We supply a big publisher of school teaching kits, and they want a table-top humanoid robot kit from us. It has 18 driven joints and is for classes that learn to program motion. It should crouch, punch, turn its head and kick while standing on one leg. Pupils send it motions from a phone by Bluetooth, or over a USB-C cable. Each joint should light up, so the class can see which ones are live. Plan on 6,000 a year. The publisher reopens the price every year and expects about 3% off, so aim for 220 euros to build, assembled and tested, with room to go lower.

It has to stay under 330 mm tall for their storage trays, and under 1 kg with its battery. Each hand should carry a 50 g prop. An unloaded joint should sweep 60° in a quarter of a second. The knees must fold at least 100°. It must be able to hold a pose on one leg with that thigh 30° forward while the teacher talks, so no overheating there. We need half an hour of demonstrations per charge, at 12 W on average.

Their charger stays as it is. It takes two-cell lithium packs, 7.4 V, through a three-pin plug of 4.2 mm pitch that the teacher pulls out of the robot by hand. The robot lives in dry classrooms and will fall over on the desk several times a day; that mustn't break it or switch it off. Schools do their own repairs, so it should come apart with screwdrivers only.

---

**What the knee asks for**

The hardest lasting load is the one-legged pose. With the thigh 30° forward, a 47 mm thigh puts the knee 47 × sin 30° = 23.5 mm ahead of the hip. At the limit of 1 kg plus two props, 1.1 × 9.81 × 0.0235 = 0.25 N m. That takes the whole mass as over the hip. The knee doesn't carry its own shin and foot, but weight on the robot's back lengthens the lever.

An arm held out needs less. The prop sits 117 mm from the shoulder: 0.05 × 9.81 × 0.117 = 0.06 N m. The arm, taken as 100 g at 60 mm, adds as much again.

A fall sets the shock. From hip height, 187 mm, the body lands at √(2 × 9.81 × 0.187) = 1.9 m/s. Stopped within 2 mm, that is roughly 100 g.

**Where eighteen joints go**

Each leg gets five: hip roll, hip pitch, knee, ankle pitch and ankle roll. Each arm gets three, and waist and head one each. A sixth joint in each leg would turn the feet, but it would cost the waist and head, which the punches and the turning head need. So the robot can't turn a foot about the vertical.

**One servo for every joint**

A smaller servo would do for arms and head. It would also need its own moulds, gears and board. One type runs at 108,000 a year, and with this price aim that decides it.

The motor is a bought 12 mm coreless type: 13,000 rpm at 7.4 V, 3.6 mN m and 0.75 A at stall. At 0.26 A it gives 1.25 mN m and loses about 0.67 W in its winding, which I take as lasting. With four gear stages at 70% efficiency, the knee needs a ratio of at least 0.25 / (0.00125 × 0.7) = 286. The quarter second allows at most 13,000 × 6 × 0.25 / 60 = 325. The stages 9/41, 10/50, 13/47 and 10/35 give 288.

The servo's board limits the current to 0.63 A, so the peak is 0.0036 × 0.63/0.75 × 288 × 0.7 = 0.61 N m. A thermistor beside the motor lets the servo back off before the winding overheats.

**Gears in a 25 mm case**

At peak, the last stage carries 0.61 / 0.007 = 87 N on teeth 2.4 mm wide at module 0.4. That is 87 / (2.4 × 0.4) = 91 MPa even before the tooth form raises it, too much for acetal. The gears are case-hardened 16MnCr5. Each compound gear has its pinion directly on its wheel, with no run-out for a hob, so they are metal injection moulded. The output gear is then ground where it runs in its bearings. The motor pinion has free ends and is hobbed in brass.

The output shaft runs in a 5 × 8 × 2 mm ball bearing and, 8.8 mm below, in a sintered bronze bush. A hollow potentiometer on the shaft's end reads the angle.

The case is 36 × 24 × 25 mm. Two shells in glass-filled nylon clamp a band of light-scattering polycarbonate, 4 mm high at the case's outside. The band is also the gear deck and holds both socket pockets, so the lit joint costs no extra piece. Four long screws close the case.

**Holding a joint from both sides**

At 14 joints a fork or a pair of plates holds the servo at both ends: by the driven horn, and by an acetal idler opposite. Their outer faces are 30 mm apart.

The horn is die-cast aluminium with a broached spline. At hips (pitch), knees, ankles (pitch) and elbows, the frame grips two flats on it, 12.4 mm apart. They lean in by 2°, so the horn wedges tight and needs one screw. That saves four small screws at each of eight joints. The other ten joints use four M1.6 screws.

Head, waist and shoulder pitch ride on the horn alone. An arm held out with its prop tilts the shoulder shaft by about 0.15 N m, or 0.15 / 0.0088 = 17 N at each bearing.

**Hips close together, soles that reach outward**

On one leg, the hip roll joint carries the body's weight at its distance from the middle. If the servo tails pointed inward, each axis would stand at least 24 mm out: 10.8 N × 0.024 = 0.26 N m, over the lasting torque. With the 12 mm noses inward the axes stand 15 mm out, which needs 0.16 N m and leaves 6 mm between the cases.

The ankle roll axes are 40 mm apart. Each sole reaches 16.5 mm inward, which leaves 7 mm between the feet, and 33.5 mm outward. It is 83 mm long.

The knee servo's tail points forward under the shin guard. Its corners sweep a radius of 25.5 mm, and the guard's top stays 29 mm from the axis, so the knee folds 110°.

**Frame and armour in one**

Bent aluminium brackets would need separate covers. At 1 mm they weigh 2.7 kg/m², against 2.1 for 2 mm ABS. Moulded ABS makes bracket and cover one piece, and 6,000 a year pays for the moulds. Walls are about 2 mm, drafted 0.6° at seats and mostly 1° elsewhere. Slides form the fork cheeks. Hip forks, thigh frames, shin plates, shoulder forks and tail mounts each serve both sides of the robot, which saves moulds.

**Power and leads**

All servos at their limit draw 18 × (0.63 + 0.015) = 11.6 A. One chain would put that through 4 A plugs. Five chains leave the main board instead: two arms, two legs, and waist with head. A leg takes 5 × 0.645 = 3.2 A. Each chain has its own resettable fuse, with a 12 A fuse for the whole.

The battery is a bought 7.4 V, 1.2 Ah pack, protected at 15 A. It rides on the pelvis and the controller on the chest, so the waist can turn between them. Three-wire leads pass through windows in the frames. The charging plug stands about 10 mm out at the left for the fingers. The switch sits in a 6 mm well, its rocker 0.9 mm below the surface, so a flat desk can't press it.

**Building and repairing**

The horn is pressed on while the gear cover is still loose, with the shaft standing on an anvil, so the press force bypasses the deck. Then the servo is closed. Chest, legs and arms are built apart. The chest goes on the pelvis, then the legs, the battery and the arms. Machine screws have nylon locking patches, since liquid thread lock cracks ABS. Two screws free the battery box. The power switch's wires are soldered to the main board, and undoing them there would take an iron. At the switch they end in push-on terminals, which pull off by hand once the cover is laid aside.

**Check against the brief**

- 18 joints, each lit; Bluetooth and USB-C: met.
- Crouch, punch, head turn and one-legged kick: the joints for them are there; balance is to be tested.
- Height under 330 mm: met, 187 to the hip axis + 105 above = 292 mm.
- Under 1 kg: 900 g is an estimate; to be weighed.
- 50 g in each hand: met on torque, about 0.12 N m at the shoulder against 0.25 lasting. The hands are fixed and don't clamp, so two hook-and-loop straps come in the kit's box to tie a prop's handle to the hand. They aren't among the model's pieces yet.
- 60° in 0.25 s unloaded: not shown yet. The bare motor's speed gives 0.22 s at 7.4 V, without the gears' drag and the run-up from rest. If these take over 0.03 s, it needs a faster motor, as the ratio can't drop below 286. At 6 V, near the end of a charge, it would take 0.27 s. So below 7.4 × 0.222 / 0.25 = 6.6 V, or more once the gears' drag is measured, the controller starts no new motion and calls for the charger with its lamp and buzzer, which costs a little of the spare running time.
- Knee fold of 100°: met, 110°.
- One-legged pose: to be tested. The knee needs about 0.23 N m at 900 g plus props, against 0.25 lasting. Battery and controller sit behind the hip, and 2 mm more lever uses up that margin. With the trunk upright, the 62 g battery alone adds 62 × 47.5 / 1,000 = 2.9 mm. So the centre of mass has to be worked out first, and the trunk leaned forward until the lever is under 25 mm.
- Half an hour at 12 W: met, 7.4 × 1.2 / 12 = 0.74 h.
- Charger: voltage and pitch match, 7.4 V pack and three-pin 4.2 mm plug. The publisher must still tell us the pin order, and whether the third pin expects a cell tap or a thermistor.
- Falls: missed on the sum. An outstretched arm is enough, because the shoulder shaft is only 2.48 mm thick below its output wheel. At 100 g its bearings take 1,700 N each, and over the 5.2 mm from the bush's middle to the wheel that bends the shaft with 1,700 × 5.2 / (π × 2.48³ / 32) = 5,900 MPa, over twice what its steel bears. An arm held forward instead loads the shoulder's gears with 100 × 0.12 = 12 N m, 20 times their peak. A sprung joint between shoulder horn and fork must tilt or turn first; its spring has to be worked out and the whole robot drop-tested, and it widens the shoulders. The waist has the same thin shaft under 8 of the 18 servos, and a leg outweighs an arm, so shocks there need the same sums, and springs if they fail.
- Screwdrivers only: met for taking limbs, servos and the power switch off; missed inside a servo, where parts are pressed, glued and soldered. Will the publisher accept that schools swap a servo whole?
- 220 euros: not costed. The single servo, shared mouldings, keyed horns and the combined band and deck serve it. Parts, moulds, assembly and testing must be priced before release, and savings found for the 3% a year.

Trade-offs that I accept: without brakes the robot sags when switched off. There are no hard stops; the servos keep the limits, and the controller must move some limbs aside for others. There is no emergency stop beyond the switch. Whether that is enough stays open until the pinch on a pupil's finger at 0.61 N m is worked out; it may call for a lower current limit. The horn's spline tooth is chosen for each joint, so a spare servo must be ordered for its joint.

I have yet to put the sprung shoulders into the model that follows. I won't release it before that is done.

design.py (build123d, millimetres) builds the pieces and their assembly, and ends with product, the parts list, where each made piece names the folder of its shop programs. Its other words: bodies: what moves as one, the first standing still; joins: how the copies of a body hold; joints: a tree, each at 0 in the pose drawn; couples: gears, screws, belts and cables; cables: drawn only; order: each copy with the way it comes from, and how far; show: about six seconds of the product at work; yearly: how many are made in a year; spec: the ratings, loads, sizes and flows of such a product; drives: what moves each axis; tools: tool points with their payload; balances: it walks, flies, swims or balances. Part 1 of 3:

FILE: design.py
"""Kit with eighteen bus servos. x is forward, y the robot's left, z up."""

import math
from collections import defaultdict
from functools import cache
from itertools import accumulate

from build123d import *


# ---------------------------------------------------------------- skeleton
# Heights in the torso count from the hip roll axes.
HIP_Y = 15  # hip roll axis from the middle
HIP_OUT, HIP_DROP = 8.5, 38  # hip pitch axis from the hip roll axis
THIGH, SHIN = 47, 49
ANKLE_IN, ANKLE_DROP, ANKLE_AHEAD = 3.5, 36, 4  # ankle roll servo from the ankle pitch axis
SOLE = 17  # below the ankle roll axis
WAIST_Z, NECK_Z = 33, 77.5  # faces of the waist horn and the head horn
SHOULDER_Y, SHOULDER_Z = 62.5, 65.3  # shoulder roll axis
SHOULDER_RISE = 20  # the shoulder pitch axis points outward and up by this angle
UPPER_ARM = 58
ARM_TWIST = 30  # the elbow fork sits on its hexagon plug turned inward by this angle

# Ranges from upright standing with hanging arms; the servos keep them, there are no hard stops.
# Roll counts outward, shoulder and elbow forward, leg pitch backward.
RANGES = {"waist": (-45, 45), "head": (-90, 90), "shoulder pitch": (-90, 90), "shoulder roll": (0, 150), "elbow": (-90, 90),
          "hip roll": (-10, 60), "hip pitch": (-90, 45), "knee": (-10, 110), "ankle pitch": (-60, 60), "ankle roll": (-30, 30)}
ARM_OUT = {"left shoulder pitch": 0, "left shoulder roll": 100}
MAKE_WAY = {"waist": ARM_OUT, "left shoulder pitch": {"left shoulder roll": 45}, "left shoulder roll": {"left shoulder pitch": 50}, "left hip roll": ARM_OUT,
            "right hip roll": {**ARM_OUT, "left hip roll": 25}}

LEAN = 10
POSE = {"waist": 5.5, "head": -41,
        "left shoulder pitch": -38, "left shoulder roll": 18, "left elbow": 68,
        "right shoulder pitch": 49, "right shoulder roll": 93, "right elbow": 8,
        "left hip roll": -2.5, "left hip pitch": 12, "left knee": -5,
        "right hip roll": 26.5, "right hip pitch": -1, "right knee": 7}
SIDES = {"left": 1, "right": -1}
for side, sign in SIDES.items():
    POSE[f"{side} ankle pitch"] = -POSE[f"{side} hip pitch"] - POSE[f"{side} knee"]
    POSE[f"{side} ankle roll"] = -POSE[f"{side} hip roll"] - sign * LEAN

# ---------------------------------------------------------------- all mouldings
WALL = 2
DRAFT, STEEP, SHUT_OFF = 0.6, 1, 4  # degrees: at seats, elsewhere, and where the mould shuts steel on steel
PLAY, LEAD_IN = 0.05, 0.3  # a side, between pieces that locate each other; their chamfers
GROOVE_W, GROOVE_DEEP = 1, 0.6  # panel lines
VENT = (7.2, 2.6)
PILOT, CLEAR, WELL = 1.6, 2.2, 4.4  # for 2 mm tapping screws: pilot, clearance hole, room for the head
PILOT_DEEP = 5.2
MARK, MARK_OFF = 1.8, 4  # the small arrowheads beside the screws

# ---------------------------------------------------------------- servo: output along z, tail toward +x
NOSE, TAIL, FLANK, FACE = 12, 24, 12, 12.5
CORNER, CASE_EDGE = 3.5, 0.4
SHELL, CEILING = 1.3, 11.1
BAND_LOW, BAND_TOP = -1, 3
DECK_LOW, DECK_TOP = 1.2, 2.5
CASE_SCREWS = [(x, y) for x in (-8, 20) for y in (-8, 8)]
CASE_CLEAR, CASE_PILOT = 1.9, 1.35  # for 1.6 mm tapping screws
POST = 2  # a corner post's inner faces from its screw
MOUNT_X, MOUNT_Z, MOUNT_IN, MOUNT_BOSS = (-3, 16), 10, 7.8, 3.6  # pilots in both flanks, for the frames
MOUNT_WINDOW, MOUNT_WINDOW_Y = 1.3, 8.9  # in the gear cover's face, over the frame screws' points
TAIL_PILOT_Y, TAIL_PILOT_DEEP = 5.5, 4.5  # and in the tail end
POCKET_X, POCKET_W, POCKET_BACK, POCKET_WALL = 8.2, 11.2, 7.5, 1.15  # the clear pockets round the bus sockets
POCKET_TOP, POCKET_FOOT = 9, -7.5
LABEL_X, LABEL = 17.5, (6.5, 10)
BOARD_TOP, SERVO_BOARD_T, SERVO_BOARD_HALF, SERVO_BOARD_END = -5.5, 0.8, 10.5, 15.5
SOCKET, SOCKET_ROOM, PLUG_HEAD, PLUG_OFF = (8, 4.4, 5), (6.6, 2.7, 4), 1.5, 0.4  # three-pin power plug, 2 mm pitch
LEAD_D, LEAD_BEND, LEAD_EXIT = 1.2, 4.8, 60  # thin-wall AWG 22 wires; the radius and angle of their bend out of a pocket
LEAD_FAN = 20  # the wires of a lead fan out over this length to the pitch of their plug
SOCKET_Y, PIN_PITCH, PIN_OFF, PIN_HOLE = FLANK - SOCKET[1] / 2, 2, 0.85, 0.8
MOTOR_X, MOTOR_D, MOTOR_L, MOTOR_BUSH, MOTOR_SHAFT = 16.5, 12, 12, 3.6, 1
MOTOR_KNURL = 1.08  # over the ridges, which bite into the pinion
MOTOR_LUGS, MOTOR_PADS = [(-6.3, y) for y in (-1.6, 1.6)], [(4.8, y) for y in (-1.6, 1.6)]
POT_D, POT_H, POT_TOP, POT_SEAT, POT_KEY = 9.6, 2.6, -1, 1.6, 1.6  # hollow-shaft potentiometer, the depth of its seat, and its lug
POT_FLAT, POT_GRIP = 0.75, 0.02  # the shaft's flat from the axis; the rotor is so much tighter all round
POT_LEGS, LEG_HOLE = [(-3.6, y) for y in (-2.2, 0, 2.2)], 0.8
PIN_X, PIN_D, PIN_L, PIN_LOW = 9, 1.5, 10, 1  # ISO 2338 gear pin
# Spur stages from the motor on: module, pinion teeth, wheel teeth, the pinion's shift, underside and top of the wheel
STAGES = [(0.3, 9, 41, 0.45, 2.7, 3.7), (0.3, 10, 50, 0.4, 3.9, 5.1), (0.3, 13, 47, 0.45, 5.3, 6.8), (0.4, 10, 35, 0.4, 7, 9.4)]
BACKLASH, GEAR_GAP, GEAR_PLAY, BUSH_PLAY = 0.05, 0.1, 0.05, 0.02  # the plays are those of a gear on its axle, and of the shaft in its bush
PINION_ADDENDUM, WHEEL_ADDENDUM = 0.95, 1  # in modules; the pinions' tips keep a land
PINION_LOW, PINION_L = 2.6, 1.8
RATIO = math.prod(wheel / pinion for _, pinion, wheel, *_ in STAGES)  # 288.2
MOTOR_STALL, MOTOR_RPM, GEAR_YIELD = 0.0036, 13000, 0.7  # N m and rpm at 7.4 V, and the efficiency of the four stages
STALL_AMPS, LIMIT_AMPS, LOGIC_AMPS = 0.75, 0.63, 0.015  # the bare motor, the limit that its bridge keeps, and the rest of a servo
VOLTS = 7.4
BUSH_IN, BUSH_OUT, BUSH_L, BUSH_BOSS = 2.5, 5, 4, 7.6  # sintered bronze bush in the deck, the output shaft's second bearing
BUSH_LOW = STAGES[1][4] - GEAR_GAP - BUSH_L
DECK_GRIP, PIN_SEAT = 0.03, PIN_D + 0.01  # the bush is so much tighter in the deck; the pin is caught between two blind holes
SPIGOT_D, SPIGOT_END, FLAT_TOP = BUSH_IN - BUSH_PLAY, -3.4, -0.5  # the output shaft under its wheel
BEARING_IN, BEARING_OUT, BEARING_W, BEARING_LOW = 5, 8, 2, 9.6  # MR85 ball bearing
CRUSH_RIBS, CRUSH_RIB_D, CRUSH, CRUSH_ROOM = 12, 1.2, 0.1, 0.2  # the bearing's seat: tight over the ribs, clear between them
SHAFT_D, GRINDING_STOCK = BEARING_IN - 0.02, 0.2  # of the output shaft
SPLINE_TEETH, SPLINE_TIP, SPLINE_ROOT, SPLINE_TOP = 24, 4.9, 4.4, 14.7
SPLINE_GRIP, SPLINE_CORE = 0.015, 4.2  # the horn is broached so much tighter all round, from a cast hole
SHAFT_THREAD, SHAFT_TAP_DRILL, SHAFT_THREAD_DEEP, SHAFT_DRILL_DEEP = 2.5, 2.05, 4.4, 5.4  # M2.5
TRUSS_HEAD = (5.7, 1.5)  # of the screws on the pivots, JIS B 1111
HORN_D, HORN_FLATS, HORN_LOW, HORN_TOP, HORN_HUB = 17, 12.4, 12.7, 15, 6.6
HORN_WEDGE, KEY_GRIP = 2, 0.04  # each flat leans in toward the horn's nose, and its key is so much tighter
HORN_GATE = 8.3  # the flat at its wide end, where the gate is cut off
HORN_CIRCLE, HORN_THREAD, HORN_TAP_DRILL = 12.5, 1.6, 1.25  # 4 x M1.6
HORN_CLEAR, HORN_WELL, SHAFT_HEAD_ROOM = 1.85, 3.6, 6.5  # in a frame: for the horn screws, their heads, and the centre screw's head
JOURNAL, JOURNAL_PLAY, JOURNAL_END, IDLER_PILOT = 6, 0.15, -9.8, 2
IDLER_PLAY = 0.1  # its outline lies so far inside the horn's

# ---------------------------------------------------------------- forks: pivot along y, base toward +z
CHEEK_OUT = HORN_TOP + WALL
SCREW_SEAT = HORN_TOP + 1.2  # floor of the recesses for the horn and pivot screws
CHEEK_R, CHEEK_ROOT = 9.3, 0.8
CHEEK_SEAT = (2, 4.9)  # the band of a cheek's inner face that has no draft, from the pivot
KEY_IN, IDLER_KEY_IN, KEY_WALL = 13, 13.4, 2.2  # ribs and rings that take the flats of horn and idler
KEY_NECK = 5  # the ribs close in to this half width over the nose, which stops on them
FORK_BASE = 3  # of the shoulder and ankle forks, which a stalled servo twists
HIP_REACH, ANKLE_REACH = HIP_DROP - FLANK - WALL, ANKLE_DROP - FLANK - FORK_BASE  # pivot to base
SHOULDER_REACH, ELBOW_REACH = 18.5, 20
HIP_CHEEK, HIP_PLATE, HIP_WINDOW = 10.5, 13, (12, 8, 16.5)  # windows: width, height, middle above the pivot
ANKLE_WINDOW, ANKLE_TAIL = (6.5, 10.5, 15), 19.5
ANKLE_GRIP = 1.4  # under the front screws, whose heads the foot servo passes
ANKLE_LEAD_WINDOW = (10, 8.6, (-ANKLE_IN - 4, -10.4))
SHOULDER_BASE, SHOULDER_WINDOW = 8, (10.5, 6.5, 13)
ELBOW_WINDOW, ELBOW_GUSSET = (11, 7, 15.5), 9
LEAD_WINDOW, PLUG_PASS = (10, 10.5), 8.6  # under a socket pocket; the length of a hole that a plug passes

# ---------------------------------------------------------------- arm
MOUNT_COLLAR = (15, 1.8)  # keeps the next piece clear of the screw heads
MOUNT_NOTCH = (1.6, 5)
HEX_AF, HEX_L, HEX_CORE, HEX_SCREW = 10, 7.5, 4, 4  # the plug of a tail mount
HEX_SEAT = HEX_AF / 2 + 1.8  # of the cross screw, which reaches into the plug's far wall
WRIST = TAIL + WALL + MOUNT_COLLAR[1]  # from the elbow; the hand's sizes count down the forearm, y toward the back of the hand
CUFF_PLAN, CUFF_END, CUFF_TAPER = [(0, 8.8), (4, 8.7), (10.2, 4)], 36, 3
NECK_D, NECK_END = 15.6, 44
NECK_BORE = 9
HAND_HALF, HAND_BACK = 15.5, 15
PALM = [(-5, -42.5), (-12, -48), (-12, -59), (HAND_BACK, -59), (HAND_BACK, -44.5), (10, -42.5)]
PALM_FRONT = [(8.5, -42), (HAND_HALF, -54), (HAND_HALF, -90)]
PALM_CUP, CUP_FLOOR = [(8.5, -46.5), (12.6, -53), (12.6, -57)], -7.5
FINGER_T, FINGER_W = 5.3, HAND_HALF / 2
FINGERS = [(HAND_HALF, 71, (5, -83.5)), (FINGER_W, 72, (5, -85))]  # outer and middle pair: half width, knuckle, tip
FINGER_GAPS, FINGER_GAP, KNUCKLE_SLOT, HAND_BEVEL = (-FINGER_W, 0, FINGER_W), 1.2, (-69, 3.5), 1
THUMB, THUMB_IN = [(-12, -58), (-12, -78), (-10.5, -80), (-5, -80), (-5, -58)], 2
THUMB_CORE = (3.2, 17, (-8.5, -69))
GUARD_AT, GUARD_H, GUARD_SKIRT = -55.5, 7.5, 3.5
GUARD = [(0, 14), (15.5, 7.5), (15.5, -9), (0, -15.5)]
GUARD_VENTS = [(0, -6), (0, 6)]

# ---------------------------------------------------------------- leg
THIGH_FLANGE, THIGH_SKIRT, THIGH_SEAT = 19, 8, 6
EAR_T, EAR_R, EAR_WEB = 1.8, 2.8, 3
THIGH_NOTCH = (3, 4.5)
SHIN_OUTLINE = [(-11, 7.5), (12.5, 19.5), (32, 19.5), (32, -33), (10, -61), (-15, -61), (-22.5, -48), (-23, -23)]
SHIN_CREASE, SHIN_FRONT, SHIN_TUCK = 20.5, 32, 2  # ahead of the crease the side plates fall inward
SHIN_SCREWS, SHIN_BOSS = [(28.3, 15.5), (28.3, -24.5)], 6
SHIN_VENT = (8.5, 2.4)
SHIN_VENTS = [(13.5, 1.5), (13.5, -4), (3, -17.5), (3, -23), (3, -30), (3, -35.5), (-13, -46.3), (-13, -51.8)]
SHIN_WINDOWS = [[(9.5, -24.3), (13, -24.3), (13, -21.3)], [(9.5, -28.7), (13, -28.7), (13, -31.7)], [(17.3, -23), (19.5, -26), (19.5, -28), (17.3, -31)]]
SHIN_DIMPLES = [[(-21, -24), (-13, -28), (-13, -30), (-21, -28)], [(-21, -32), (-16, -33), (-16, -35), (-21, -35)]]
SHIN_LINES = [[(-9, 9.5), (-2, 6.5), (4, 9), (10, 7), (14.5, 10), (12.8, 20)], [(-16.5, -3), (-6.5, -8.5), (-9, -17.5), (-21, -16)],
              [(-22.5, -19.5), (-4.5, -26.5), (-13, -38.5), (-23.5, -39)], [(-4.5, -26.5), (15.5, -26.5)],
              [(20, 20), (20, -11.5), (15.5, -19), (15.5, -35), (25.5, -42.5)], [(20, -11.5), (33, -11.5)],
              [(21.5, -47.7), (13, -44), (11, -46), (13, -51.5), (10.5, -56), (-0.5, -56), (-2.7, -62)]]
SHIN_GUARD_HALF = HORN_TOP - SHIN_TUCK + 0.3
SHIN_GILLS, GILL_IN, GILL_H = (6.5, 1, -14.5, -20), 5, 2.5
SHIN_LID = 23.5  # back edge of the guard's top, clear of the knee servo's tail
SHIN_SLIT = (3.5, 16, (0, -2))
SHIN_GUARD_DIMPLES = [[(-9, 20), (-9, 14.5), (0, 11.3), (9, 14.5), (9, 20)], [(-9.5, -34), (-7, -25.5), (7, -25.5), (9.5, -34)],
                      *([(s * 14, -4), (s * 10, -5), (s * 10, -8), (s * 14, -9)] for s in (-1, 1))]
HEEL, TOE, FOOT_IN, FOOT_OUT, FOOT_FLOOR = -28, 55, -16.5, 33.5, 2.5  # y from the ankle roll axis
HEEL_CUT, TOE_CUT = 3, 7.5
FOOT_SCREWS = [(ANKLE_AHEAD + s * MOUNT_Z, y) for y in MOUNT_X for s in (-1, 1)]
FOOT_RIM = [(-29, -2), (-24, -2), (-23, -13.5), (-12.5, -13.5), (-12, -3.5), (-10.5, -2), (15.5, -2), (17, -3.5), (17.5, -13.5),
            (26.5, -13.5), (27, -3.5), (28.5, -2), (37, -2), (46.5, -8.5), (48, -13.5), (56, -13.5)]
HEEL_WALL = -9
FOOT_VENTS = [(x, y) for x in (39, 44.3) for y in (-1, 18)]
FOOT_WINDOWS, FOOT_WINDOW = [(x, y) for x in (-17, 21.5) for y in (-0.5, 17.5)], (5, 11)

# ---------------------------------------------------------------- torso; half outlines are (y, z)
PELVIS_T, PELVIS_BACK, ROOF_HALF, ROOF_LIP = 2.5, -22, 30, 27
PELVIS_OUTLINE = [(ROOF_HALF, WAIST_Z), (37.5, 22.5), (37.5, 4), (32, -6), (29, -9.5)]
PELVIS_VENTS = [(0, 24.3), (0, 18.8), *((y, z) for y in (-24.3, 24.3) for z in (20, 14.5))]
PELVIS_LINES = [[(32.5, 31.2), (14, 22), (9.5, 10.5), (0, 10.5)], [(14.3, 33.5), (12.5, 27.5), (8, 27), (4.5, 30.5), (0, 30.5)]]
PELVIS_DIMPLES = [[(38, 7.2), (31.5, 7.2), (29.5, 5), (38, 1)]]
PELVIS_SLITS = [[(25, -3.2), (26.8, -3.2), (28.2, -7.6), (26.4, -7.6)]]
LEG_LEAD_WINDOW = (11, 8, (0, 24))  # between the hips, where neither servo sweeps
PELVIS_RIM_BACK = -19.5  # the rim under the chest keeps clear of the leg leads at every turn of the waist
PACK_OUTLINE, PACK_BACK = [(32, WAIST_Z), (41, 23), (41, -2), (35, -8)], -58
PACK_NOTCH = (-39, 10)
PACK_SCREWS, TUBE_D = [(y, 6) for y in (-35, 35)], 7.6
PACK_PANEL = (20, 11, (-44, 4.5))
BATTERY, BATTERY_Z, BATTERY_RIBS, BATTERY_PLAY = (17, 58, 30), 9.7, (-12, 12), 0.4
PAD, PAD_SQUEEZE, PAD_PLATE, PAD_PLATE_R = (3, 32, 14), 1, 2, 2  # foam on the battery, and the plate that backs it on the ribs of the pelvis
CHEST_FRONT, CHEST_BACK, CHEST_LOW, CHEST_TOP = 17, -27, WAIST_Z + 0.5, 74.5
CHEST_OUTLINE = [(33.5, CHEST_TOP), (36.7, 61.5), (29, 48.5), (29, CHEST_LOW)]
CHEST_RIM = (12.5, 39, 66)  # back edge, lower and upper end
TOP_SCREWS, LOW_SCREWS = [(y, 72.3) for y in (-19.5, 19.5)], [(y, 36) for y in (-16, 16)]
CHEST_VENTS = [(0, 57.1), (0, 44.7), *((y, z) for y in (-18.3, 18.3) for z in (57.1, 51.6))]
CHEST_WINDOW = (23, 5, (0, 50.8))
CHEST_SLITS = [[(26, 62), (27.5, 62), (29.8, 53.5), (27, 50.3), (26, 51)], *([(25.2, z - 0.8), (27.2, z - 0.8), (27.2, z + 0.8), (25.2, z + 0.8)] for z in (38.5, 41.8))]
CHEST_DIMPLES = [[(31, 70), (32.8, 70), (33.9, 65.6), (31.8, 65.6)], [(0, 33), (2.1, 33), (1, 38.5), (0, 38.5)]]
CHEST_LINES = [[(30, 48.6), (10.5, 45), (8.4, 33)]]
CHEST_PULSE = [(-30.5, 75), (-19, 65), (-8.5, 65), (-5.5, 73), (-2, 60.5), (0, 66), (4.5, 66)]
PLATE_SEAT, NECK_SEAT = 1.4, NECK_Z - FORK_BASE  # plastic under the chest plate's screws; seat of the head horn's screws
COLLAR_D, HEAD_LEAD_HOLE = 19, (PLUG_PASS, 5, (-POCKET_X - 1, -14.5))
COLLAR_FOOT = (25, 0.6)
HOLD_DOWNS = (-20, 10.8)  # ribs that keep the waist servo in its cradle
CONTROL_OUTLINE, CONTROL_BACK, CONTROL_STEP = [(24.5, 88.5), (30, 72), (30, CHEST_LOW + 0.5)], -60.5, (-35, 86.5)
CONTROL_DIMPLES = [(-47.5, y) for y in (-11, 11)]
CONTROL_SCREWS = [(y, 59) for y in (-25.3, 25.3)]
SCREW_NOTCH_W, SCREW_NOTCH_DEEP = 4.8, 2.2  # in the cover's bottom rim, round the heads of the back plate's lower screws
CHEST_LEAD_WINDOWS = [(-24.5, 67), (24.5, 67), (-14.5, 48.5)]
MAIN_BOARD, MAIN_BOARD_X, MAIN_BOARD_Z = (42, 47, 1.6), -33, 60  # its x is the robot's -y
MAIN_WING, MAIN_WING_TOPS = 27, (-5.5, -11)  # it widens to the cover's sides under the supply socket and the USB socket
MAIN_HOLES = [(s * x, y) for s in (-1, 1) for x, y in ((10.7, -20.3), (17.5, 19.5))]
MAIN_SOCKETS = {"left arm": (-17.5, 10, 90), "right arm": (17.5, 10, -90), "waist": (17.5, -4.6, -90), "left leg": (-4.6, -10.6, 180), "right leg": (4.6, -10.6, 180)}
SUPPLY_SOCKET, SUPPLY_PITCH, SUPPLY_BODY, SUPPLY_MOUTH = (-15.5, -13.5), 4.2, (12.8, 13.8, 6), 14  # Mini-Fit, three pins in a row, side entry
SUPPLY_HOLE, SUPPLY_PEG, SUPPLY_PEG_HOLE, SUPPLY_ROOM = 1.8, 7.3, 3, 9
BATTERY_LEAD = (23, 0)  # where its wires leave the battery's front
SUPPLY_PLUG_OUT, SUPPLY_LATCH, SUPPLY_D = 10, 3, 2  # what the fingers grip, its thumb latch, and the AWG 18 wires
SWITCH_PADS, SWITCH_PAD_HOLE, SWITCH_LUG, SWITCH_WIRE = [(-8, 5.4), (-5.5, 5.4)], 0.9, 3.5, 0.9
SWITCH_BODY, SWITCH_TERMINAL = 11, (2.4, 6, 6.1)  # depth of the switch behind its panel, and the push-on terminals on its lugs
SWITCH_Z, SWITCH_HOLE, SWITCH_WELL = 64, (19.2, 12.9), (25, 19, 6)  # KCD1 rocker, sunk so that a fall can't work it
RADIO_AT, RADIO_PLUG, STATUS_AT, USB_Y = (0, 15.5), (5.8, 20), (12.6, 20.5), -17.3
USB_NOTCH = (14.4, 6.2)  # takes the 12.35 x 6.5 grip of a USB-C plug; its depth counts from the board
LIGHT_PIPE, PIPE_HOLE, PIPE_RIB_D = (3, 24), 3.1, 0.5
LEAD_GUIDE, LEAD_GUIDE_HALF = (-33.5, -38.5), 5.5  # the eye that holds both leg leads in the middle of the back
AERIAL_AT, AERIAL_D, AERIAL_TOP, AERIAL_LUG = (-33, -29.7), 3.5, 96.5, (72, 78)
AERIAL_SEAT = AERIAL_D - 0.2  # squeezes the soft rod


# ================================================================ sketches and features
AXES = {"X": Vector(1, 0, 0), "Y": Vector(0, 1, 0), "Z": Vector(0, 0, 1)}
PLANES = {"X": Plane.YZ, "Y": Plane.XZ, "Z": Plane.XY}
FAR = 100


def polar(radius, degrees):
    return radius * math.cos(math.radians(degrees)), radius * math.sin(math.radians(degrees))


def slope(degrees):
    return math.tan(math.radians(degrees))


def flipped(points):
    return [(-u, v) for u, v in points]


def whole(half):
    """A symmetric outline from its right half."""
    return [*half, *(p for p in flipped(half[::-1]) if p[0])]


def paired(shapes):
    return [*shapes, *map(flipped, shapes)]


def polygons(*outlines, inset=0):
    with BuildSketch(mode=Mode.PRIVATE) as sketch:
        for points in outlines:
            Polygon(*points, align=None)
        if inset:
            offset(amount=-inset, kind=Kind.INTERSECTION)
    return sketch.sketch


def circles(d, *spots):
    with BuildSketch(mode=Mode.PRIVATE) as sketch:
        with Locations(*(spots or [(0, 0)])):
            Circle(d / 2)
    return sketch.sketch


def rectangles(w, h, *spots, radius=0):
    with BuildSketch(mode=Mode.PRIVATE) as sketch:
        with Locations(*(spots or [(0, 0)])):
            RectangleRounded(w, h, radius) if radius else Rectangle(w, h)
    return sketch.sketch


def between(u0, u1, v0, v1):
    return [(u0, v0), (u1, v0), (u1, v1), (u0, v1)]


def lines(*paths):
    """Panel lines: strips of even width along the paths, with mitred corners."""
    strips = []
    for path in paths:
        points = [Vector(p) for p in path]
        across = [(b - a).normalized().cross(AXES["Z"]) for a, b in zip(points, points[1:])]
        mitres = [(a + b) * (GROOVE_W / 2 / (1 + a.dot(b))) for a, b in zip([across[0], *across], [*across, across[-1]])]
        strips.append([*(p + m for p, m in zip(points, mitres)), *(p - m for p, m in zip(points[::-1], mitres[::-1]))])
    return polygons(*strips)


def marks(*spots):
    """Arrowheads that point at screws: (u, v) of the screw, and the direction in which the mark lies."""
    return polygons(*([Vector(u, v) + Vector(polar(r, way)) + Vector(polar(w, way + 90)) for r, w in ((MARK_OFF - MARK / 2, 0), (MARK_OFF + MARK / 2, MARK / 2), (MARK_OFF + MARK / 2, -MARK / 2))] for u, v, way in spots))


def pad(sketch, axis, start, end, taper=0, mode=Mode.ADD, at=Location()):
    """Extrudes a sketch along an axis from start to end; with a taper, its walls lean in toward the end."""
    way = at.x_axis.direction if axis == "X" else at.y_axis.direction if axis == "Y" else at.z_axis.direction
    way *= math.copysign(1, end - start)
    faces = (at * Pos(AXES[axis] * start) * PLANES[axis].location * sketch).faces()
    with BuildPart(mode=Mode.PRIVATE) as feature:
        extrude(faces, amount=abs(end - start), dir=way)
    neutral = Plane(faces[0].center(), z_dir=way)
    walls = lambda solid: [f for f in solid.faces() if abs(f.normal_at().dot(way)) < 0.5]
    add([solid.draft(walls(solid), neutral, taper) if taper else solid for solid in feature.solids()], mode=mode)


def cut(sketch, axis, start, end, taper=0, at=Location()):
    pad(sketch, axis, start, end, taper, Mode.SUBTRACT, at)


def trim(sketch, axis):
    """Keeps what lies within the sketch, seen along the axis."""
    pad(sketch, axis, -FAR, FAR, mode=Mode.INTERSECT)


def lead_in(sketch, axis, level, way):
    """A chamfer that narrows from the sketch, cut into the mouth of a bore."""
    cut(sketch, axis, level, level + way * LEAD_IN, 45)


def horn_holes(turn):
    return [polar(HORN_CIRCLE / 2, turn + 90 * k) for k in range(4)]


def horn_seat(axis, face, seat, outside, centre=(0, 0)):
    """Four recessed holes for a horn that lies on face, and a hole for the head of its centre screw."""
    spots = [(centre[0] + u, centre[1] + v) for u, v in horn_holes(0)]
    behind = face - math.copysign(0.5, outside - face)
    cut(circles(SHAFT_HEAD_ROOM, centre) + circles(HORN_CLEAR, *spots), axis, behind, outside)
    cut(circles(HORN_WELL, *spots), axis, seat, outside)


def pivot_seat(axis, way, *spots):
    """A recessed hole for the single screw at a pivot."""
    cut(circles(SHAFT_THREAD + 0.2, *spots), axis, way * (HORN_TOP - 0.5), way * (CHEEK_OUT + 1))
    cut(circles(TRUSS_HEAD[0] + 0.5, *spots), axis, way * SCREW_SEAT, way * (CHEEK_OUT + 1))


# ================================================================ servo
def case_plan(inset=0):
    back, front, side, corner = TAIL - inset, inset - NOSE, FLANK - inset, CORNER - inset * (2 - math.sqrt(2))
    half = [(back, side - corner), (back - corner, side), (front + corner, side), (front, side - corner)]
    return polygons([*half, *((x, -y) for x, y in half[::-1])])


def corner_posts():
    reach = FLANK - 8 - SHELL / 2  # ends within the wall
    post = [(-POST, -POST + 1), (-POST + 1, -POST), (reach, -POST), (reach, 0.2), (0.2, reach), (-POST, reach)]
    return polygons(*([(x + math.copysign(1, x) * u, y + math.copysign(1, y) * v) for u, v in post] for x, y in CASE_SCREWS))


def pocket_plan(inset=0, out=FLANK):
    x0, x1, back = POCKET_X - POCKET_W / 2 + inset, POCKET_X + POCKET_W / 2 - inset, POCKET_BACK + inset
    plan = between(x0, x1, back, out) if inset > 0 else [(x0 + 0.8, back), (x1, back), (x1, out), (x0, out), (x0, back + 0.8)]
    return polygons(plan, [(x, -y) for x, y in plan])


def pocket_legs(grow=0):
    return polygons(*(between(x - POCKET_WALL / 2 - grow, x + POCKET_WALL / 2 + grow, s * (FLANK - POCKET_WALL - 4 * grow), s * (FLANK + 20 * grow))
                      for x in (POCKET_X - (POCKET_W - POCKET_WALL) / 2, POCKET_X + (POCKET_W - POCKET_WALL) / 2) for s in (-1, 1)))


def case_shell(rim, way, boss_end, notch_end):
    """What both black shells share: the cup, corner posts, notches for the pockets, and the pilots in flanks and tail."""
    with BuildPart(mode=Mode.PRIVATE) as cup:
        pad(case_plan(), "Z", rim, way * FACE, DRAFT)
        chamfer(cup.faces().sort_by(Axis.Z)[-1 if way > 0 else 0].edges(), CASE_EDGE)
    add(cup.part)
    cut(case_plan(SHELL), "Z", rim, way * CEILING, DRAFT)
    pad(corner_posts(), "Z", way * CEILING, rim, DRAFT)
    reach = [(MOUNT_X[0] - 3.5, MOUNT_X[0] + MOUNT_BOSS / 2), (POCKET_X + POCKET_W / 2 + 2 * PLAY, MOUNT_X[1] + 2.5)]
    pad(polygons(*(between(x0, x1, s * MOUNT_IN, s * (FLANK - SHELL / 2)) for x0, x1 in reach for s in (-1, 1))), "Z", way * CEILING, boss_end, DRAFT)
    tail_bosses = polygons(*(between(TAIL - 4.2, TAIL - SHELL / 2, s * (TAIL_PILOT_Y - MOUNT_BOSS / 2), s * (TAIL_PILOT_Y + 2.5)) for s in (-1, 1)))
    pad(tail_bosses - circles(MOTOR_D + 0.3, (MOTOR_X, 0)), "Z", way * CEILING, way * (MOUNT_Z - MOUNT_BOSS / 2))
    cut(pocket_plan(-PLAY, FLANK + 1), "Z", rim, notch_end, DRAFT)
    cut(circles(PILOT, *((s * TAIL_PILOT_Y, way * MOUNT_Z) for s in (-1, 1))), "X", TAIL + 1, TAIL - TAIL_PILOT_DEEP)
    for s in (-1, 1):
        cut(circles(PILOT, *((x, way * MOUNT_Z) for x in MOUNT_X)), "Y", s * (FLANK + 1), s * (MOUNT_IN - 0.3))
        cut(rectangles(CLEAR, 1.6, *((x, s * (FLANK + 0.3)) for x in MOUNT_X)), "Z", way * FACE, way * (MOUNT_Z + CLEAR / 2 + 0.2), STEEP)


def corner_wells(width):
    """Room for the heads of the case screws, open toward the corners."""
    corners = [(Vector(x, y), Vector(math.copysign(1, x), math.copysign(1, y)).normalized()) for x, y in CASE_SCREWS]
    return circles(width, *CASE_SCREWS) + polygons(*([at + out * u + out.cross(AXES["Z"]) * v for u, v in between(0, width + 1, -width / 2, width / 2)] for at, out in corners))


@cache
def make_gear_cover():
    with BuildPart() as cover:
        case_shell(BAND_TOP, 1, MOUNT_Z - MOUNT_BOSS / 2, POCKET_TOP + PLAY)
        pad(circles(BEARING_OUT + 2.4) + circles(3.8, (PIN_X, 0)), "Z", CEILING, BEARING_LOW)
        ribs = circles(CRUSH_RIB_D, *(polar((BEARING_OUT - CRUSH + CRUSH_RIB_D) / 2, 360 * k / CRUSH_RIBS) for k in range(CRUSH_RIBS)))
        cut(circles(BEARING_OUT + CRUSH_ROOM) - ribs, "Z", BEARING_LOW, BEARING_LOW + BEARING_W)
        lead_in(circles(BEARING_OUT + 2 * LEAD_IN - 0.15), "Z", BEARING_LOW, 1)
        cut(circles(HORN_HUB + 0.6), "Z", BEARING_LOW, FACE)
        cut(circles(PIN_SEAT, (PIN_X, 0)), "Z", BEARING_LOW, CEILING)
        lead_in(circles(PIN_D + 2 * LEAD_IN, (PIN_X, 0)), "Z", BEARING_LOW, 1)
        cut(circles(CASE_CLEAR, *CASE_SCREWS), "Z", BAND_TOP, FACE, DRAFT)
        cut(corner_wells(3.4), "Z", CEILING, FACE)
        cut(rectangles(MOUNT_WINDOW, MOUNT_WINDOW, *((x, s * MOUNT_WINDOW_Y) for x in MOUNT_X for s in (-1, 1))), "Z", MOUNT_Z, FACE)
        cut(rectangles(*LABEL, (LABEL_X, 0), radius=0.6), "Z", FACE - 0.3, FACE)
    return cover.part


@cache
def make_rear_cover():
    with BuildPart() as cover:
        case_shell(BAND_LOW, -1, BOARD_TOP - SERVO_BOARD_T, BOARD_TOP)
        cut(pocket_legs(PLAY), "Z", BOARD_TOP, POCKET_FOOT - PLAY)
        pad(circles(JOURNAL + 2.4), "Z", -CEILING, JOURNAL_END + 1.4)
        cut(circles(JOURNAL), "Z", -FACE, JOURNAL_END + 0.2)
        lead_in(circles(JOURNAL + 2 * LEAD_IN - 0.1), "Z", -FACE, 1)
        cut(circles(CASE_CLEAR, *CASE_SCREWS), "Z", BAND_LOW, BAND_LOW - 3, DRAFT)
        cut(circles(CASE_PILOT, *CASE_SCREWS), "Z", BAND_LOW - 3, -MOUNT_Z, DRAFT)
        cut(circles(HORN_D) - circles(HORN_D - 2 * GROOVE_W), "Z", -FACE, 0.3 - FACE)
        cut(rectangles(*LABEL, (LABEL_X, 0), radius=0.6), "Z", -FACE, 0.3 - FACE)
    return cover.part


@cache
def make_light_band():
    """The glowing middle of the case: gear deck, seats of motor, bush and potentiometer, and both socket pockets."""
    inner = FLANK - SHELL - PLAY
    lips = polygons(*(between(x0, x1, s * (inner - 1.1), s * inner) for x0, x1 in ((-5.5, 1.4), (15, 17.8)) for s in (-1, 1)))
    collar_low = POT_TOP - POT_SEAT
    with BuildPart() as band:
        pad(case_plan(), "Z", BAND_LOW, BAND_TOP, DRAFT)
        cut(case_plan(SHELL + 0.1) - corner_posts(), "Z", BAND_LOW, DECK_LOW)
        cut(case_plan(SHELL + 0.1) - corner_posts(), "Z", DECK_TOP, BAND_TOP)
        pad(lips, "Z", DECK_TOP, BAND_TOP + 1)
        pad(lips, "Z", DECK_LOW, BAND_LOW - 0.8)
        pad(circles(MOTOR_D + 2.8, (MOTOR_X, 0)), "Z", DECK_LOW, BAND_LOW)
        pad(circles(POT_D + 2.6), "Z", DECK_LOW, collar_low, DRAFT)
        pad(circles(3.8, (PIN_X, 0)), "Z", PIN_LOW - 1.1, STAGES[0][4] - GEAR_GAP)
        cut(circles(MOTOR_D + 2 * PLAY, (MOTOR_X, 0)), "Z", BAND_LOW, DECK_LOW)
        lead_in(circles(MOTOR_D + 2 * LEAD_IN, (MOTOR_X, 0)), "Z", BAND_LOW, 1)
        cut(circles(POT_D + 2 * PLAY), "Z", collar_low, POT_TOP)
        cut(circles(POT_D + 2 * PLAY) - circles(BUSH_BOSS), "Z", POT_TOP, DECK_LOW, STEEP)
        lead_in(circles(POT_D + 2 * LEAD_IN), "Z", collar_low, 1)
        cut(rectangles(3, POT_KEY + 2 * PLAY, (-POT_D / 2 - 1, 0)), "Z", collar_low, POT_TOP)
        pad(pocket_plan(), "Z", BAND_LOW, POCKET_TOP, DRAFT)
        pad(pocket_plan(), "Z", BAND_LOW, BOARD_TOP, DRAFT)
        pad(pocket_legs() & pocket_plan(0.05, FLANK - 0.05), "Z", BOARD_TOP, POCKET_FOOT)
        cut(pocket_plan(POCKET_WALL, FLANK + 1), "Z", BOARD_TOP, POCKET_TOP - POCKET_WALL, DRAFT)
        cut(rectangles(SOCKET[0] + 0.4, SOCKET[1], *((POCKET_X, s * (SOCKET_Y - 0.5)) for s in (-1, 1))), "Z", BOARD_TOP, BOARD_TOP + SOCKET[2] + 0.2, DRAFT)
        cut(circles(PIN_SEAT, (PIN_X, 0)), "Z", PIN_LOW, BAND_TOP)
        cut(circles(BUSH_OUT - DECK_GRIP), "Z", BUSH_LOW, DECK_TOP)
        lead_in(circles(BUSH_OUT + 2 * LEAD_IN - 0.1), "Z", DECK_TOP, -1)
        cut(circles(BUSH_IN + 0.6) + circles(MOTOR_BUSH + 0.02, (MOTOR_X, 0)) + circles(CASE_CLEAR, *CASE_SCREWS), "Z", BAND_LOW, BAND_TOP)
    return band.part


def gear_outline(module, teeth, shift, addendum=PINION_ADDENDUM):
    """Involute spur teeth of 20 degrees, one of them centred on +x."""
    pitch, pressure = module * teeth / 2, math.radians(20)
    base, tip, root = pitch * math.cos(pressure), pitch + module * (addendum + shift), pitch - module * (1.25 - shift)
    half = (module * (math.pi / 2 + 2 * shift * math.tan(pressure)) - BACKLASH / 2) / (2 * pitch) + math.tan(pressure) - pressure
    width = lambda r: math.degrees(half - math.tan(math.acos(min(base / r, 1))) + math.acos(min(base / r, 1)))
    low = max(base, root)
    flank = [(r, width(r)) for r in (low, (low + tip) / 2, tip)]
    edges = []
    for k in range(teeth):
        middle, following = 360 * k / teeth, 360 * (k + 1) / teeth
        up, down = [polar(r, middle - w) for r, w in flank], [polar(r, middle + w) for r, w in flank[::-1]]
        gap = [down[-1], *([polar(root, middle + width(low)), polar(root, following - width(low))] if root < base else []), polar(low, following - width(low))]
        edges += [Edge.make_three_point_arc(*up), Edge.make_line(up[-1], down[0]), Edge.make_three_point_arc(*down), *map(Edge.make_line, gap, gap[1:])]
    return Face(Wire(edges))


def wheel(stage):
    module, _, teeth, shift, low, top = STAGES[stage]
    pad(gear_outline(module, teeth, -shift, WHEEL_ADDENDUM), "Z", low, top)


def compound_gear(stage, axle):
    """The wheel of one stage under the pinion of the next."""
    module, teeth, _, shift, _, top = STAGES[stage + 1]
    with BuildPart() as gear:
        wheel(stage)
        pad(gear_outline(module, teeth, shift), "Z", STAGES[stage][5], top + GEAR_GAP)
        Hole((axle + GEAR_PLAY) / 2)
    return gear.part


@cache
def make_first_gear():
    return compound_gear(0, PIN_D)


@cache
def make_second_gear():
    return compound_gear(1, SPIGOT_D)


@cache
def make_third_gear():
    return compound_gear(2, PIN_D)


def spline(grow=0):
    return [polar((SPLINE_ROOT if k % 2 else SPLINE_TIP) / 2 + grow, 180 * k / SPLINE_TEETH) for k in range(2 * SPLINE_TEETH)]


@cache
def make_output_gear(finished=True):
    """Runs in the ball bearing above its wheel and in the bush below. Its spigot carries the second gear, and its flatted end turns the potentiometer."""
    low, top = STAGES[3][4:]
    stock = 0 if finished else GRINDING_STOCK
    with BuildPart() as gear:
        pad(circles(SPIGOT_D + stock), "Z", SPIGOT_END, low, 0 if finished else -DRAFT)
        chamfer(gear.edges().sort_by(Axis.Z)[0], LEAD_IN + stock / 2)
        cut(polygons(between(POT_FLAT, BUSH_IN, -BUSH_IN, BUSH_IN)), "Z", SPIGOT_END, FLAT_TOP)
        wheel(3)
        pad(circles(BEARING_IN + 0.8), "Z", top, BEARING_LOW)
        pad(circles(SHAFT_D + stock), "Z", BEARING_LOW, BEARING_LOW + BEARING_W)
        pad(polygons(spline()), "Z", BEARING_LOW + BEARING_W, SPLINE_TOP)
        if finished:
            cut(circles(SHAFT_TAP_DRILL), "Z", SPLINE_TOP - SHAFT_DRILL_DEEP, SPLINE_TOP)
            cut(circles(SHAFT_THREAD), "Z", SPLINE_TOP - SHAFT_THREAD_DEEP, SPLINE_TOP)
    return gear.part


@cache
def make_motor_pinion():
    module, teeth, _, shift, *_ = STAGES[0]
    with BuildPart() as pinion:
        pad(gear_outline(module, teeth, shift), "Z", 0, PINION_L)
        Hole(MOTOR_SHAFT / 2)
    return pinion.part


def wedge(grow=0):
    """Between the two flats of a horn, whose nose lies toward +y."""
    return polygons(whole([(HORN_FLATS / 2 + grow - v * slope(HORN_WEDGE), v) for v in (FAR / 2, -FAR / 2)]))


def horn_plan(at_flats=0, at_rim=0):
    return circles(HORN_D + 2 * at_rim) & wedge(at_flats)


@cache
def make_horn(finished=True):
    """Pressed onto the spline; screwed to a frame by four screws, or wedged into it by its two flats."""
    hub_low = BEARING_LOW + BEARING_W
    with BuildPart() as horn:
        pad(horn_plan(), "Z", HORN_LOW, HORN_TOP)
        chamfer(horn.faces().sort_by(Axis.Z)[-1].edges(), LEAD_IN)
        cut(polygons(between(-HORN_D, HORN_D, -HORN_D, -HORN_GATE)), "Z", HORN_LOW, HORN_TOP)
        pad(circles(HORN_HUB), "Z", hub_low, HORN_LOW)
        cut(circles(SPLINE_CORE), "Z", hub_low, HORN_TOP, 2)
        cut(circles(SPLINE_TIP + 0.1), "Z", hub_low, hub_low + 2 * LEAD_IN, 45)
        if finished:
            cut(polygons(spline(-SPLINE_GRIP)), "Z", hub_low, HORN_TOP)
            with Locations(*horn_holes(45)):
                Hole(HORN_THREAD / 2)
    return horn.part


@cache
def make_idler():
    """The frame holds it by its flats while its screw is driven; until then it clings in the grease of its journal."""
    with BuildPart() as idler:
        pad(horn_plan(-IDLER_PLAY, -IDLER_PLAY), "Z", -HORN_LOW, -HORN_TOP)
        pad(circles(JOURNAL - JOURNAL_PLAY), "Z", -HORN_LOW, JOURNAL_END)
        chamfer(idler.faces().sort_by(Axis.Z)[0].edges() + idler.faces().sort_by(Axis.Z)[-1].edges(), LEAD_IN)
        Hole(IDLER_PILOT / 2)
    return idler.part


def socket_pins(x, y, turn):
    return [tuple(Vector(x, y) + Vector(k * PIN_PITCH, -PIN_OFF).rotate(Axis.Z, turn))[:2] for k in (-1, 0, 1)]


SERVO_SOCKETS = {1: (POCKET_X, SOCKET_Y, 0), -1: (POCKET_X, -SOCKET_Y, 180)}


def servo_board_plan():
    nose, corner = SHELL + 0.25 - NOSE, 8 - POST - 0.25
    half = [(nose, corner), (-corner - 1, corner), (-corner, corner + 1), (-corner, SERVO_BOARD_HALF), (SERVO_BOARD_END, SERVO_BOARD_HALF),
            (SERVO_BOARD_END, 6.6), (12.3, 5.6), (9.6, 2.6)]
    return [*half, *((x, -y) for x, y in half[::-1])]


@cache
def make_servo_board():
    with BuildPart() as board:
        pad(polygons(servo_board_plan()), "Z", 0, SERVO_BOARD_T)
        with Locations(*(pin for socket in SERVO_SOCKETS.values() for pin in socket_pins(*socket))):
            Hole(PIN_HOLE / 2)
        with Locations(*POT_LEGS, *MOTOR_PADS):
            Hole(LEG_HOLE / 2)
    return board.part


# ================================================================ forks
def narrowing(half, reach):
    """A room that is half wide at the pivot, and drafted toward the base."""
    return polygons(whole([(half - z * slope(DRAFT), z) for z in (reach, -2 * CHEEK_R)]))


def key_ribs(way, low=-2 * CHEEK_R):
    """Two ribs inside a cheek, for the horn (way 1) or the idler: it slides up between them until its nose stops, on the pivot."""
    channel = wedge(-KEY_GRIP) & (circles(HORN_D + PLAY) + polygons(between(-FAR, FAR, -FAR, 0)) + narrowing(KEY_NECK, FAR / 2))
    outside = FAR / 2 if way > 0 else HORN_FLATS / 2 + KEY_WALL - 0.4
    with BuildPart(mode=Mode.PRIVATE) as ribs:
        pad(polygons(whole([(outside + z * slope(DRAFT), z) for z in (FAR / 2 - 1, low)])) - channel, "Y", 0, way * CHEEK_OUT)
        cut(narrowing(KEY_IN if way > 0 else IDLER_KEY_IN, FAR / 2), "X", -FAR, FAR)
    return ribs.part


def fork_room(reach):
    """Between the cheeks: flat where horn and idler seat, drafted above and below."""
    low, high = CHEEK_SEAT
    half = [(HORN_TOP - (reach - high) * slope(DRAFT), reach), (HORN_TOP, high), (HORN_TOP, low), (HORN_TOP + (low + 2 * CHEEK_R) * slope(DRAFT), -2 * CHEEK_R)]
    with BuildSketch(mode=Mode.PRIVATE) as room:
        Polygon(*whole(half), align=None)
        fillet(room.vertices().group_by(Axis.Y)[-1], CHEEK_ROOT)
    return room.sketch


def fork_window(window):
    return rectangles(*window[:2], (0, window[2]), radius=1.2)


def fork(shoulders, reach, window, keyed=False, base=WALL):
    """Two cheeks, round about the pivot and as wide as shoulders at the top of the base. The horn lies toward +y; keyed: ribs take its flats, as they take the idler's."""
    top = reach + base
    touch = [math.degrees(math.atan2(top, x) + s * math.acos(CHEEK_R / math.hypot(x, top))) for x, s in zip(shoulders, (1, -1))]
    flanks = [(shoulders[0], top), polar(CHEEK_R, touch[0]), (0, 0), polar(CHEEK_R, touch[1]), (shoulders[1], top)]
    pad(polygons(flanks) + circles(2 * CHEEK_R), "Y", -CHEEK_OUT - 1, CHEEK_OUT + 1)
    trim(polygons(whole([(CHEEK_OUT + z * slope(DRAFT), z) for z in (top, -2 * CHEEK_R)])), "X")
    with BuildPart(mode=Mode.PRIVATE) as room:
        pad(fork_room(reach), "X", -FAR, FAR)
        add([key_ribs(way) for way in ((-1, 1) if keyed else (-1,))], mode=Mode.SUBTRACT)
    add(room.part, mode=Mode.SUBTRACT)
    cut(fork_window(window), "Y", -FAR, FAR)
    for way in (-1, 1):
        if keyed or way < 0:
            pivot_seat("Y", way)
            arrows = marks((0, 1.5, 90))
        else:
            horn_seat("Y", HORN_TOP, SCREW_SEAT, CHEEK_OUT + 1)
            arrows = marks(*((u, v, 90 * k + 90) for k, (u, v) in enumerate(horn_holes(0))))
        cut(arrows, "Y", way * (CHEEK_OUT - GROOVE_DEEP), way * (CHEEK_OUT + 1))


def cut_corners(u0, u1, v0, v1, first, second):
    """A rectangle whose corners are cut by first at u0 and by second at u1."""
    return [(u0, v0 + first), (u0 + first, v0), (u1 - second, v0), (u1, v0 + second), (u1, v1 - second), (u1 - second, v1), (u0 + first, v1), (u0, v1 - first)]


@cache
def make_hip_fork():
    """Carries the hip roll servo on its base; +y is outward."""
    half = CHEEK_OUT + (HIP_REACH + WALL) * slope(DRAFT)
    with BuildPart() as hip:
        fork((-HIP_CHEEK, HIP_CHEEK), HIP_REACH, HIP_WINDOW, keyed=True)
        pad(polygons(cut_corners(-HIP_PLATE, HIP_PLATE, -half, half, 2, 2)), "Z", HIP_REACH, HIP_REACH + WALL)
        cut(circles(CLEAR, *((s * MOUNT_Z, x - HIP_OUT) for x in MOUNT_X for s in (-1, 1))), "Z", HIP_REACH, HIP_REACH + WALL)
        cut(rectangles(LEAD_WINDOW[0] + 6, LEAD_WINDOW[1], (0, POCKET_X - HIP_OUT), radius=2), "Z", HIP_REACH, HIP_REACH + WALL)
    return hip.part


@cache
def make_left_ankle_fork():
    """Carries the ankle pitch servo on its base; +y is forward, -x outward."""
    inner, outer = CHEEK_R + 0.4, -ANKLE_IN - FACE
    top = ANKLE_REACH + FORK_BASE
    screws = [(s * MOUNT_Z - ANKLE_IN, -x - ANKLE_AHEAD) for x in MOUNT_X for s in (-1, 1)]
    with BuildPart() as ankle:
        fork((outer, inner), ANKLE_REACH, ANKLE_WINDOW, base=FORK_BASE)
        pad(polygons(between(outer, inner, -ANKLE_TAIL - ANKLE_AHEAD, -HORN_TOP)), "Z", top - WALL, top)
        cut(circles(CLEAR, *screws), "Z", ANKLE_REACH, top)
        cut(circles(WELL - 0.4, *screws[:2]), "Z", ANKLE_REACH - 1, top - ANKLE_GRIP)
        cut(rectangles(*ANKLE_LEAD_WINDOW, radius=1.2), "Z", ANKLE_REACH - CHEEK_ROOT, top)
    return ankle.part


def other_hand(part, plane=Plane.XZ):
    with BuildPart() as mirrored:
        add(part)
        mirror(about=plane, mode=Mode.REPLACE)
    return mirrored.part


@cache
def make_right_ankle_fork():
    return other_hand(make_left_ankle_fork(), Plane.YZ)


@cache
def make_shoulder_fork():
    """Its base is screwed to the shoulder pitch horn."""
    top = SHOULDER_REACH + FORK_BASE
    with BuildPart() as shoulder:
        fork((-CHEEK_R - 0.3, CHEEK_R + 0.3), SHOULDER_REACH, SHOULDER_WINDOW, base=FORK_BASE)
        cut(polygons(*(between(s * SHOULDER_BASE, s * FAR, -13.5, 13.5) for s in (-1, 1))), "Z", SHOULDER_REACH, top)
        cut(circles(SHAFT_HEAD_ROOM) + circles(HORN_CLEAR, *horn_holes(45)), "Z", SHOULDER_REACH, top)
    return shoulder.part


def hexagon(across_flats, turn=0):
    return polygons([polar(across_flats / math.sqrt(3), turn + 60 * k) for k in range(6)])


def hex_socket(mouth):
    """Takes the plug of a tail mount from +z; a cross screw from +y holds it."""
    cut(hexagon(HEX_AF + 2 * PLAY), "Z", mouth, mouth - HEX_L - 0.3, DRAFT)
    lead_in(hexagon(HEX_AF + 2 * LEAD_IN), "Z", mouth, -1)
    cut(circles(CLEAR, (0, mouth - HEX_SCREW)), "Y", 0, FAR)
    cut(circles(WELL, (0, mouth - HEX_SCREW)), "Y", HEX_SEAT, FAR)

@cache
def make_elbow_fork():
    """+y is outward."""
    base, top = ELBOW_REACH + WALL, UPPER_ARM - WRIST
    half, width = CHEEK_OUT + base * slope(DRAFT), CHEEK_R + 0.3
    with BuildPart() as block:
        pad(rectangles(2 * width, 2 * half), "Z", base, top, STEEP)
        trim(polygons(whole([(half, base), (half - 0.1, base + 2), (ELBOW_GUSSET, top)])), "X")
        cut(rectangles(2 * (width - WALL), FAR) - hexagon(HEX_AF + 2 * WALL), "Z", top, base, STEEP)
    with BuildPart() as elbow:
        fork((-width, width), ELBOW_REACH, ELBOW_WINDOW, keyed=True)
        add(block.part)
        hex_socket(top)
    return elbow.part


# ================================================================ arm
TAIL_SCREWS = [(y, z) for y in (-TAIL_PILOT_Y, TAIL_PILOT_Y) for z in (-MOUNT_Z, MOUNT_Z)]


@cache
def make_tail_mount(drilled=True):
    """A plate on a servo's tail end, with a hexagon plug that has a pilot in each flat."""
    half = FLANK - CORNER + 1
    with BuildPart() as mount:
        pad(rectangles(2 * half, 2 * FACE, radius=1), "X", TAIL, TAIL + WALL)
        pad(circles(MOUNT_COLLAR[0]), "X", TAIL + WALL, WRIST)
        pad(hexagon(HEX_AF), "X", WRIST, WRIST + HEX_L, DRAFT)
        chamfer(mount.faces().sort_by(Axis.X)[-1].edges(), LEAD_IN)
        cut(circles(CLEAR, *TAIL_SCREWS) + rectangles(3.6, 2 * WALL, (0, -FACE), (0, FACE)) + rectangles(*MOUNT_NOTCH, (-half, 0), (half, 0)), "X", TAIL, TAIL + WALL)
        cut(circles(HEX_CORE), "X", WRIST + HEX_L, TAIL, DRAFT)
        if drilled:
            for turn in (0, 60, 120):
                cut(circles(PILOT, (WRIST + HEX_SCREW, 0)), "Z", -HEX_AF, HEX_AF, at=Rot(turn, 0, 0))
    return mount.part


def finger_bones(knuckle, tip):
    inner = HAND_BACK - FINGER_T
    return ([(inner, -58), (inner, -knuckle + 1.3), (HAND_BACK, -knuckle), (HAND_BACK, -58)],
            [(inner, -knuckle + 1.3), (tip[0] - 3.6, tip[1] + 2.6), tip, (HAND_BACK, -knuckle)])


def finger_profile(knuckle, tip):
    first, second = finger_bones(knuckle, tip)
    return [first[0], *second, first[3]]


def finger_gap(out=HAND_BACK + 1):
    """The groove between two fingers, seen from the side; it is a slot up to the knuckle."""
    knuckle, (y, z) = FINGERS[0][1:]
    end, deep = KNUCKLE_SLOT
    return polygons([(out, -61), (HAND_BACK, -61), (HAND_BACK - deep, -61.1), (HAND_BACK - deep, end + 0.1), (HAND_BACK - 1, end), (HAND_BACK - 1, 0.3 - knuckle), (y + 0.4, z + 2), (y + 0.4, z - 2), (out, z - 2)])


def digit(profile, start, end):
    """A finger or thumb, with its outer side bevelled."""
    with BuildPart(mode=Mode.PRIVATE) as finger:
        pad(polygons(profile), "X", start, end, DRAFT)
        side_face = finger.faces().sort_by(Axis.X)[-1 if end > start else 0]
        chamfer(side_face.edges().sort_by(Axis.Z)[:-1], HAND_BEVEL)
    add(finger.part)


@cache
def make_left_hand():
    """The thumb lies toward +x. The palm is a cup, which the guard closes."""
    with BuildPart() as hand:
        for way in (-1, 1):
            pad(polygons(PALM), "X", 0, way * HAND_HALF, DRAFT)
            for half, knuckle, tip in FINGERS:
                digit(finger_profile(knuckle, tip), 0, way * half)
        digit(THUMB, THUMB_IN, HAND_HALF)
        trim(polygons(whole(PALM_FRONT)), "Y")
        cut(rectangles(*THUMB_CORE), "X", THUMB_IN, HAND_HALF - WALL, DRAFT)
        cuff = polygons(whole([*CUFF_PLAN, *((x, -y) for x, y in CUFF_PLAN[::-1])]))
        pad(cuff, "Z", -WRIST, -CUFF_END)
        pad(cuff, "Z", -CUFF_END, -CUFF_END - CUFF_TAPER, 42)
        pad(circles(NECK_D), "Z", -CUFF_END, -NECK_END - WALL)
        hex_socket(-WRIST)
        cut(circles(NECK_BORE), "Z", -WRIST - HEX_L, -NECK_END, STEEP)
        cut(polygons(whole(PALM_CUP)), "Y", HAND_BACK, CUP_FLOOR, DRAFT)
        pad(circles(4.4, (0, GUARD_AT)), "Y", CUP_FLOOR, HAND_BACK, DRAFT)
        cut(circles(PILOT, (0, GUARD_AT)), "Y", HAND_BACK, HAND_BACK - PILOT_DEEP)
        for x in FINGER_GAPS:
            cut(finger_gap(), "X", x - FINGER_GAP / 2, x + FINGER_GAP / 2)
    return hand.part


@cache
def make_right_hand():
    return other_hand(make_left_hand())


@cache
def make_hand_guard():
    """Lies on y = 0, about its screw."""
    plan = whole(GUARD)
    cup = PALM_CUP[1][0] - 2 * PLAY
    with BuildPart() as guard:
        pad(polygons(plan), "Y", 0, GUARD_SKIRT, STEEP)
        pad(polygons(plan, inset=GUARD_SKIRT * slope(STEEP)), "Y", GUARD_SKIRT, GUARD_H, 35)
        cut(polygons(plan, inset=WALL), "Y", 0, GUARD_H - WALL, 14)
        pad(circles(TUBE_D), "Y", GUARD_H - WALL, 0, STEEP)
        pad(polygons(*paired([between(cup - 1.4, cup, -1, 2)])), "Y", GUARD_H - WALL, -2, STEEP)
        cut(circles(CLEAR) + rectangles(9, 2.6, *GUARD_VENTS), "Y", 0, GUARD_H)
        cut(circles(WELL + 0.4), "Y", GUARD_H, WALL, STEEP)
    return guard.part


# ================================================================ leg
def ears(foot):
    """Two lobes that reach from a servo's tail end to its rear pilots; (along the servo, along its shaft)."""
    x = MOUNT_X[1]
    return circles(2 * EAR_R, (x, -MOUNT_Z + 0.3), (x, MOUNT_Z - 0.3)) + polygons(
        *([(x, s * (MOUNT_Z - 0.3 + EAR_R)), (foot, s * (FACE + 0.15)), (foot, 0), (TAIL - EAR_WEB, 0), (TAIL - EAR_WEB, s * 4.5), (x, s * (MOUNT_Z - 0.3 - EAR_R))] for s in (-1, 1)))


def tail_clasp(foot):
    """Ears on both flanks of a servo, in the servo's frame."""
    pad(ears(foot), "Y", -FLANK - WALL - 1, FLANK + WALL + 1)
    lean = lambda x: (x - MOUNT_X[1]) * slope(DRAFT)
    trim(polygons([(x, s * (FLANK + EAR_T + lean(x))) for x, s in ((0, -1), (foot, -1), (foot, 1), (0, 1))]), "Z")
    cut(polygons([(x, s * (FLANK + lean(TAIL) / 2 - lean(x))) for x, s in ((0, -1), (TAIL, -1), (TAIL, 1), (0, 1))]), "Z", -FAR, FAR)
    cut(circles(CLEAR, (MOUNT_X[1], -MOUNT_Z), (MOUNT_X[1], MOUNT_Z)), "Y", -FAR, FAR)


@cache
def make_thigh_frame():
    """In the frame of the hip pitch servo, whose tail it clasps. The knee servo lies across its foot, tail toward -y."""
    foot = THIGH - FLANK
    outer, room = FLANK + EAR_T + (foot - MOUNT_X[1]) * slope(DRAFT), FLANK - 0.1
    near, far = (-x for x in MOUNT_X)
    with BuildPart() as thigh:
        tail_clasp(foot)
        cut(rectangles(2 * room, 2 * (FACE - WALL)), "X", TAIL, foot - WALL, DRAFT)
        pad(polygons(between(-THIGH_FLANGE, -FLANK, -FACE - 0.15, FACE + 0.15)), "X", foot, foot - WALL)
        pad(polygons(between(FLANK + 0.1, outer, -FACE - 0.15, FACE + 0.15)), "X", foot, foot + THIGH_SKIRT, DRAFT)
        pad(rectangles(WELL + 2.4, 4.6, *((near, s * (MOUNT_Z - 0.3)) for s in (-1, 1))), "X", foot - WALL, foot - THIGH_SEAT, STEEP)
        cut(rectangles(WELL, 8, *((near, s * (FACE - 1)) for s in (-1, 1))), "X", TAIL, foot - THIGH_SEAT, STEEP)
        cut(circles(CLEAR, *((y, s * MOUNT_Z) for y in (near, far) for s in (-1, 1))), "X", foot - THIGH_SEAT, foot)
        cut(rectangles(LEAD_WINDOW[0] - 1, LEAD_WINDOW[1] + 4, (1 - POCKET_X, 0), radius=2), "X", foot - WALL, foot)
        cut(rectangles(6, PLUG_PASS, (-FLANK, 0)), "X", TAIL - EAR_WEB, foot - WALL - 2, STEEP)  # the knee's lead
        cut(rectangles(THIGH_NOTCH[0], 3 * WALL, (0, -FACE), (0, FACE)), "X", TAIL, TAIL + THIGH_NOTCH[1], STEEP)
    return thigh.part


def shin_layer(outer, inner):
    """A layer of a shin side plate between two depths under its face, in plan."""
    face = [(-30, CHEEK_OUT), (SHIN_CREASE, CHEEK_OUT), (SHIN_FRONT, CHEEK_OUT - SHIN_TUCK)]
    return polygons([*((x, y - outer) for x, y in face), *((x, y - inner) for x, y in face[::-1])])
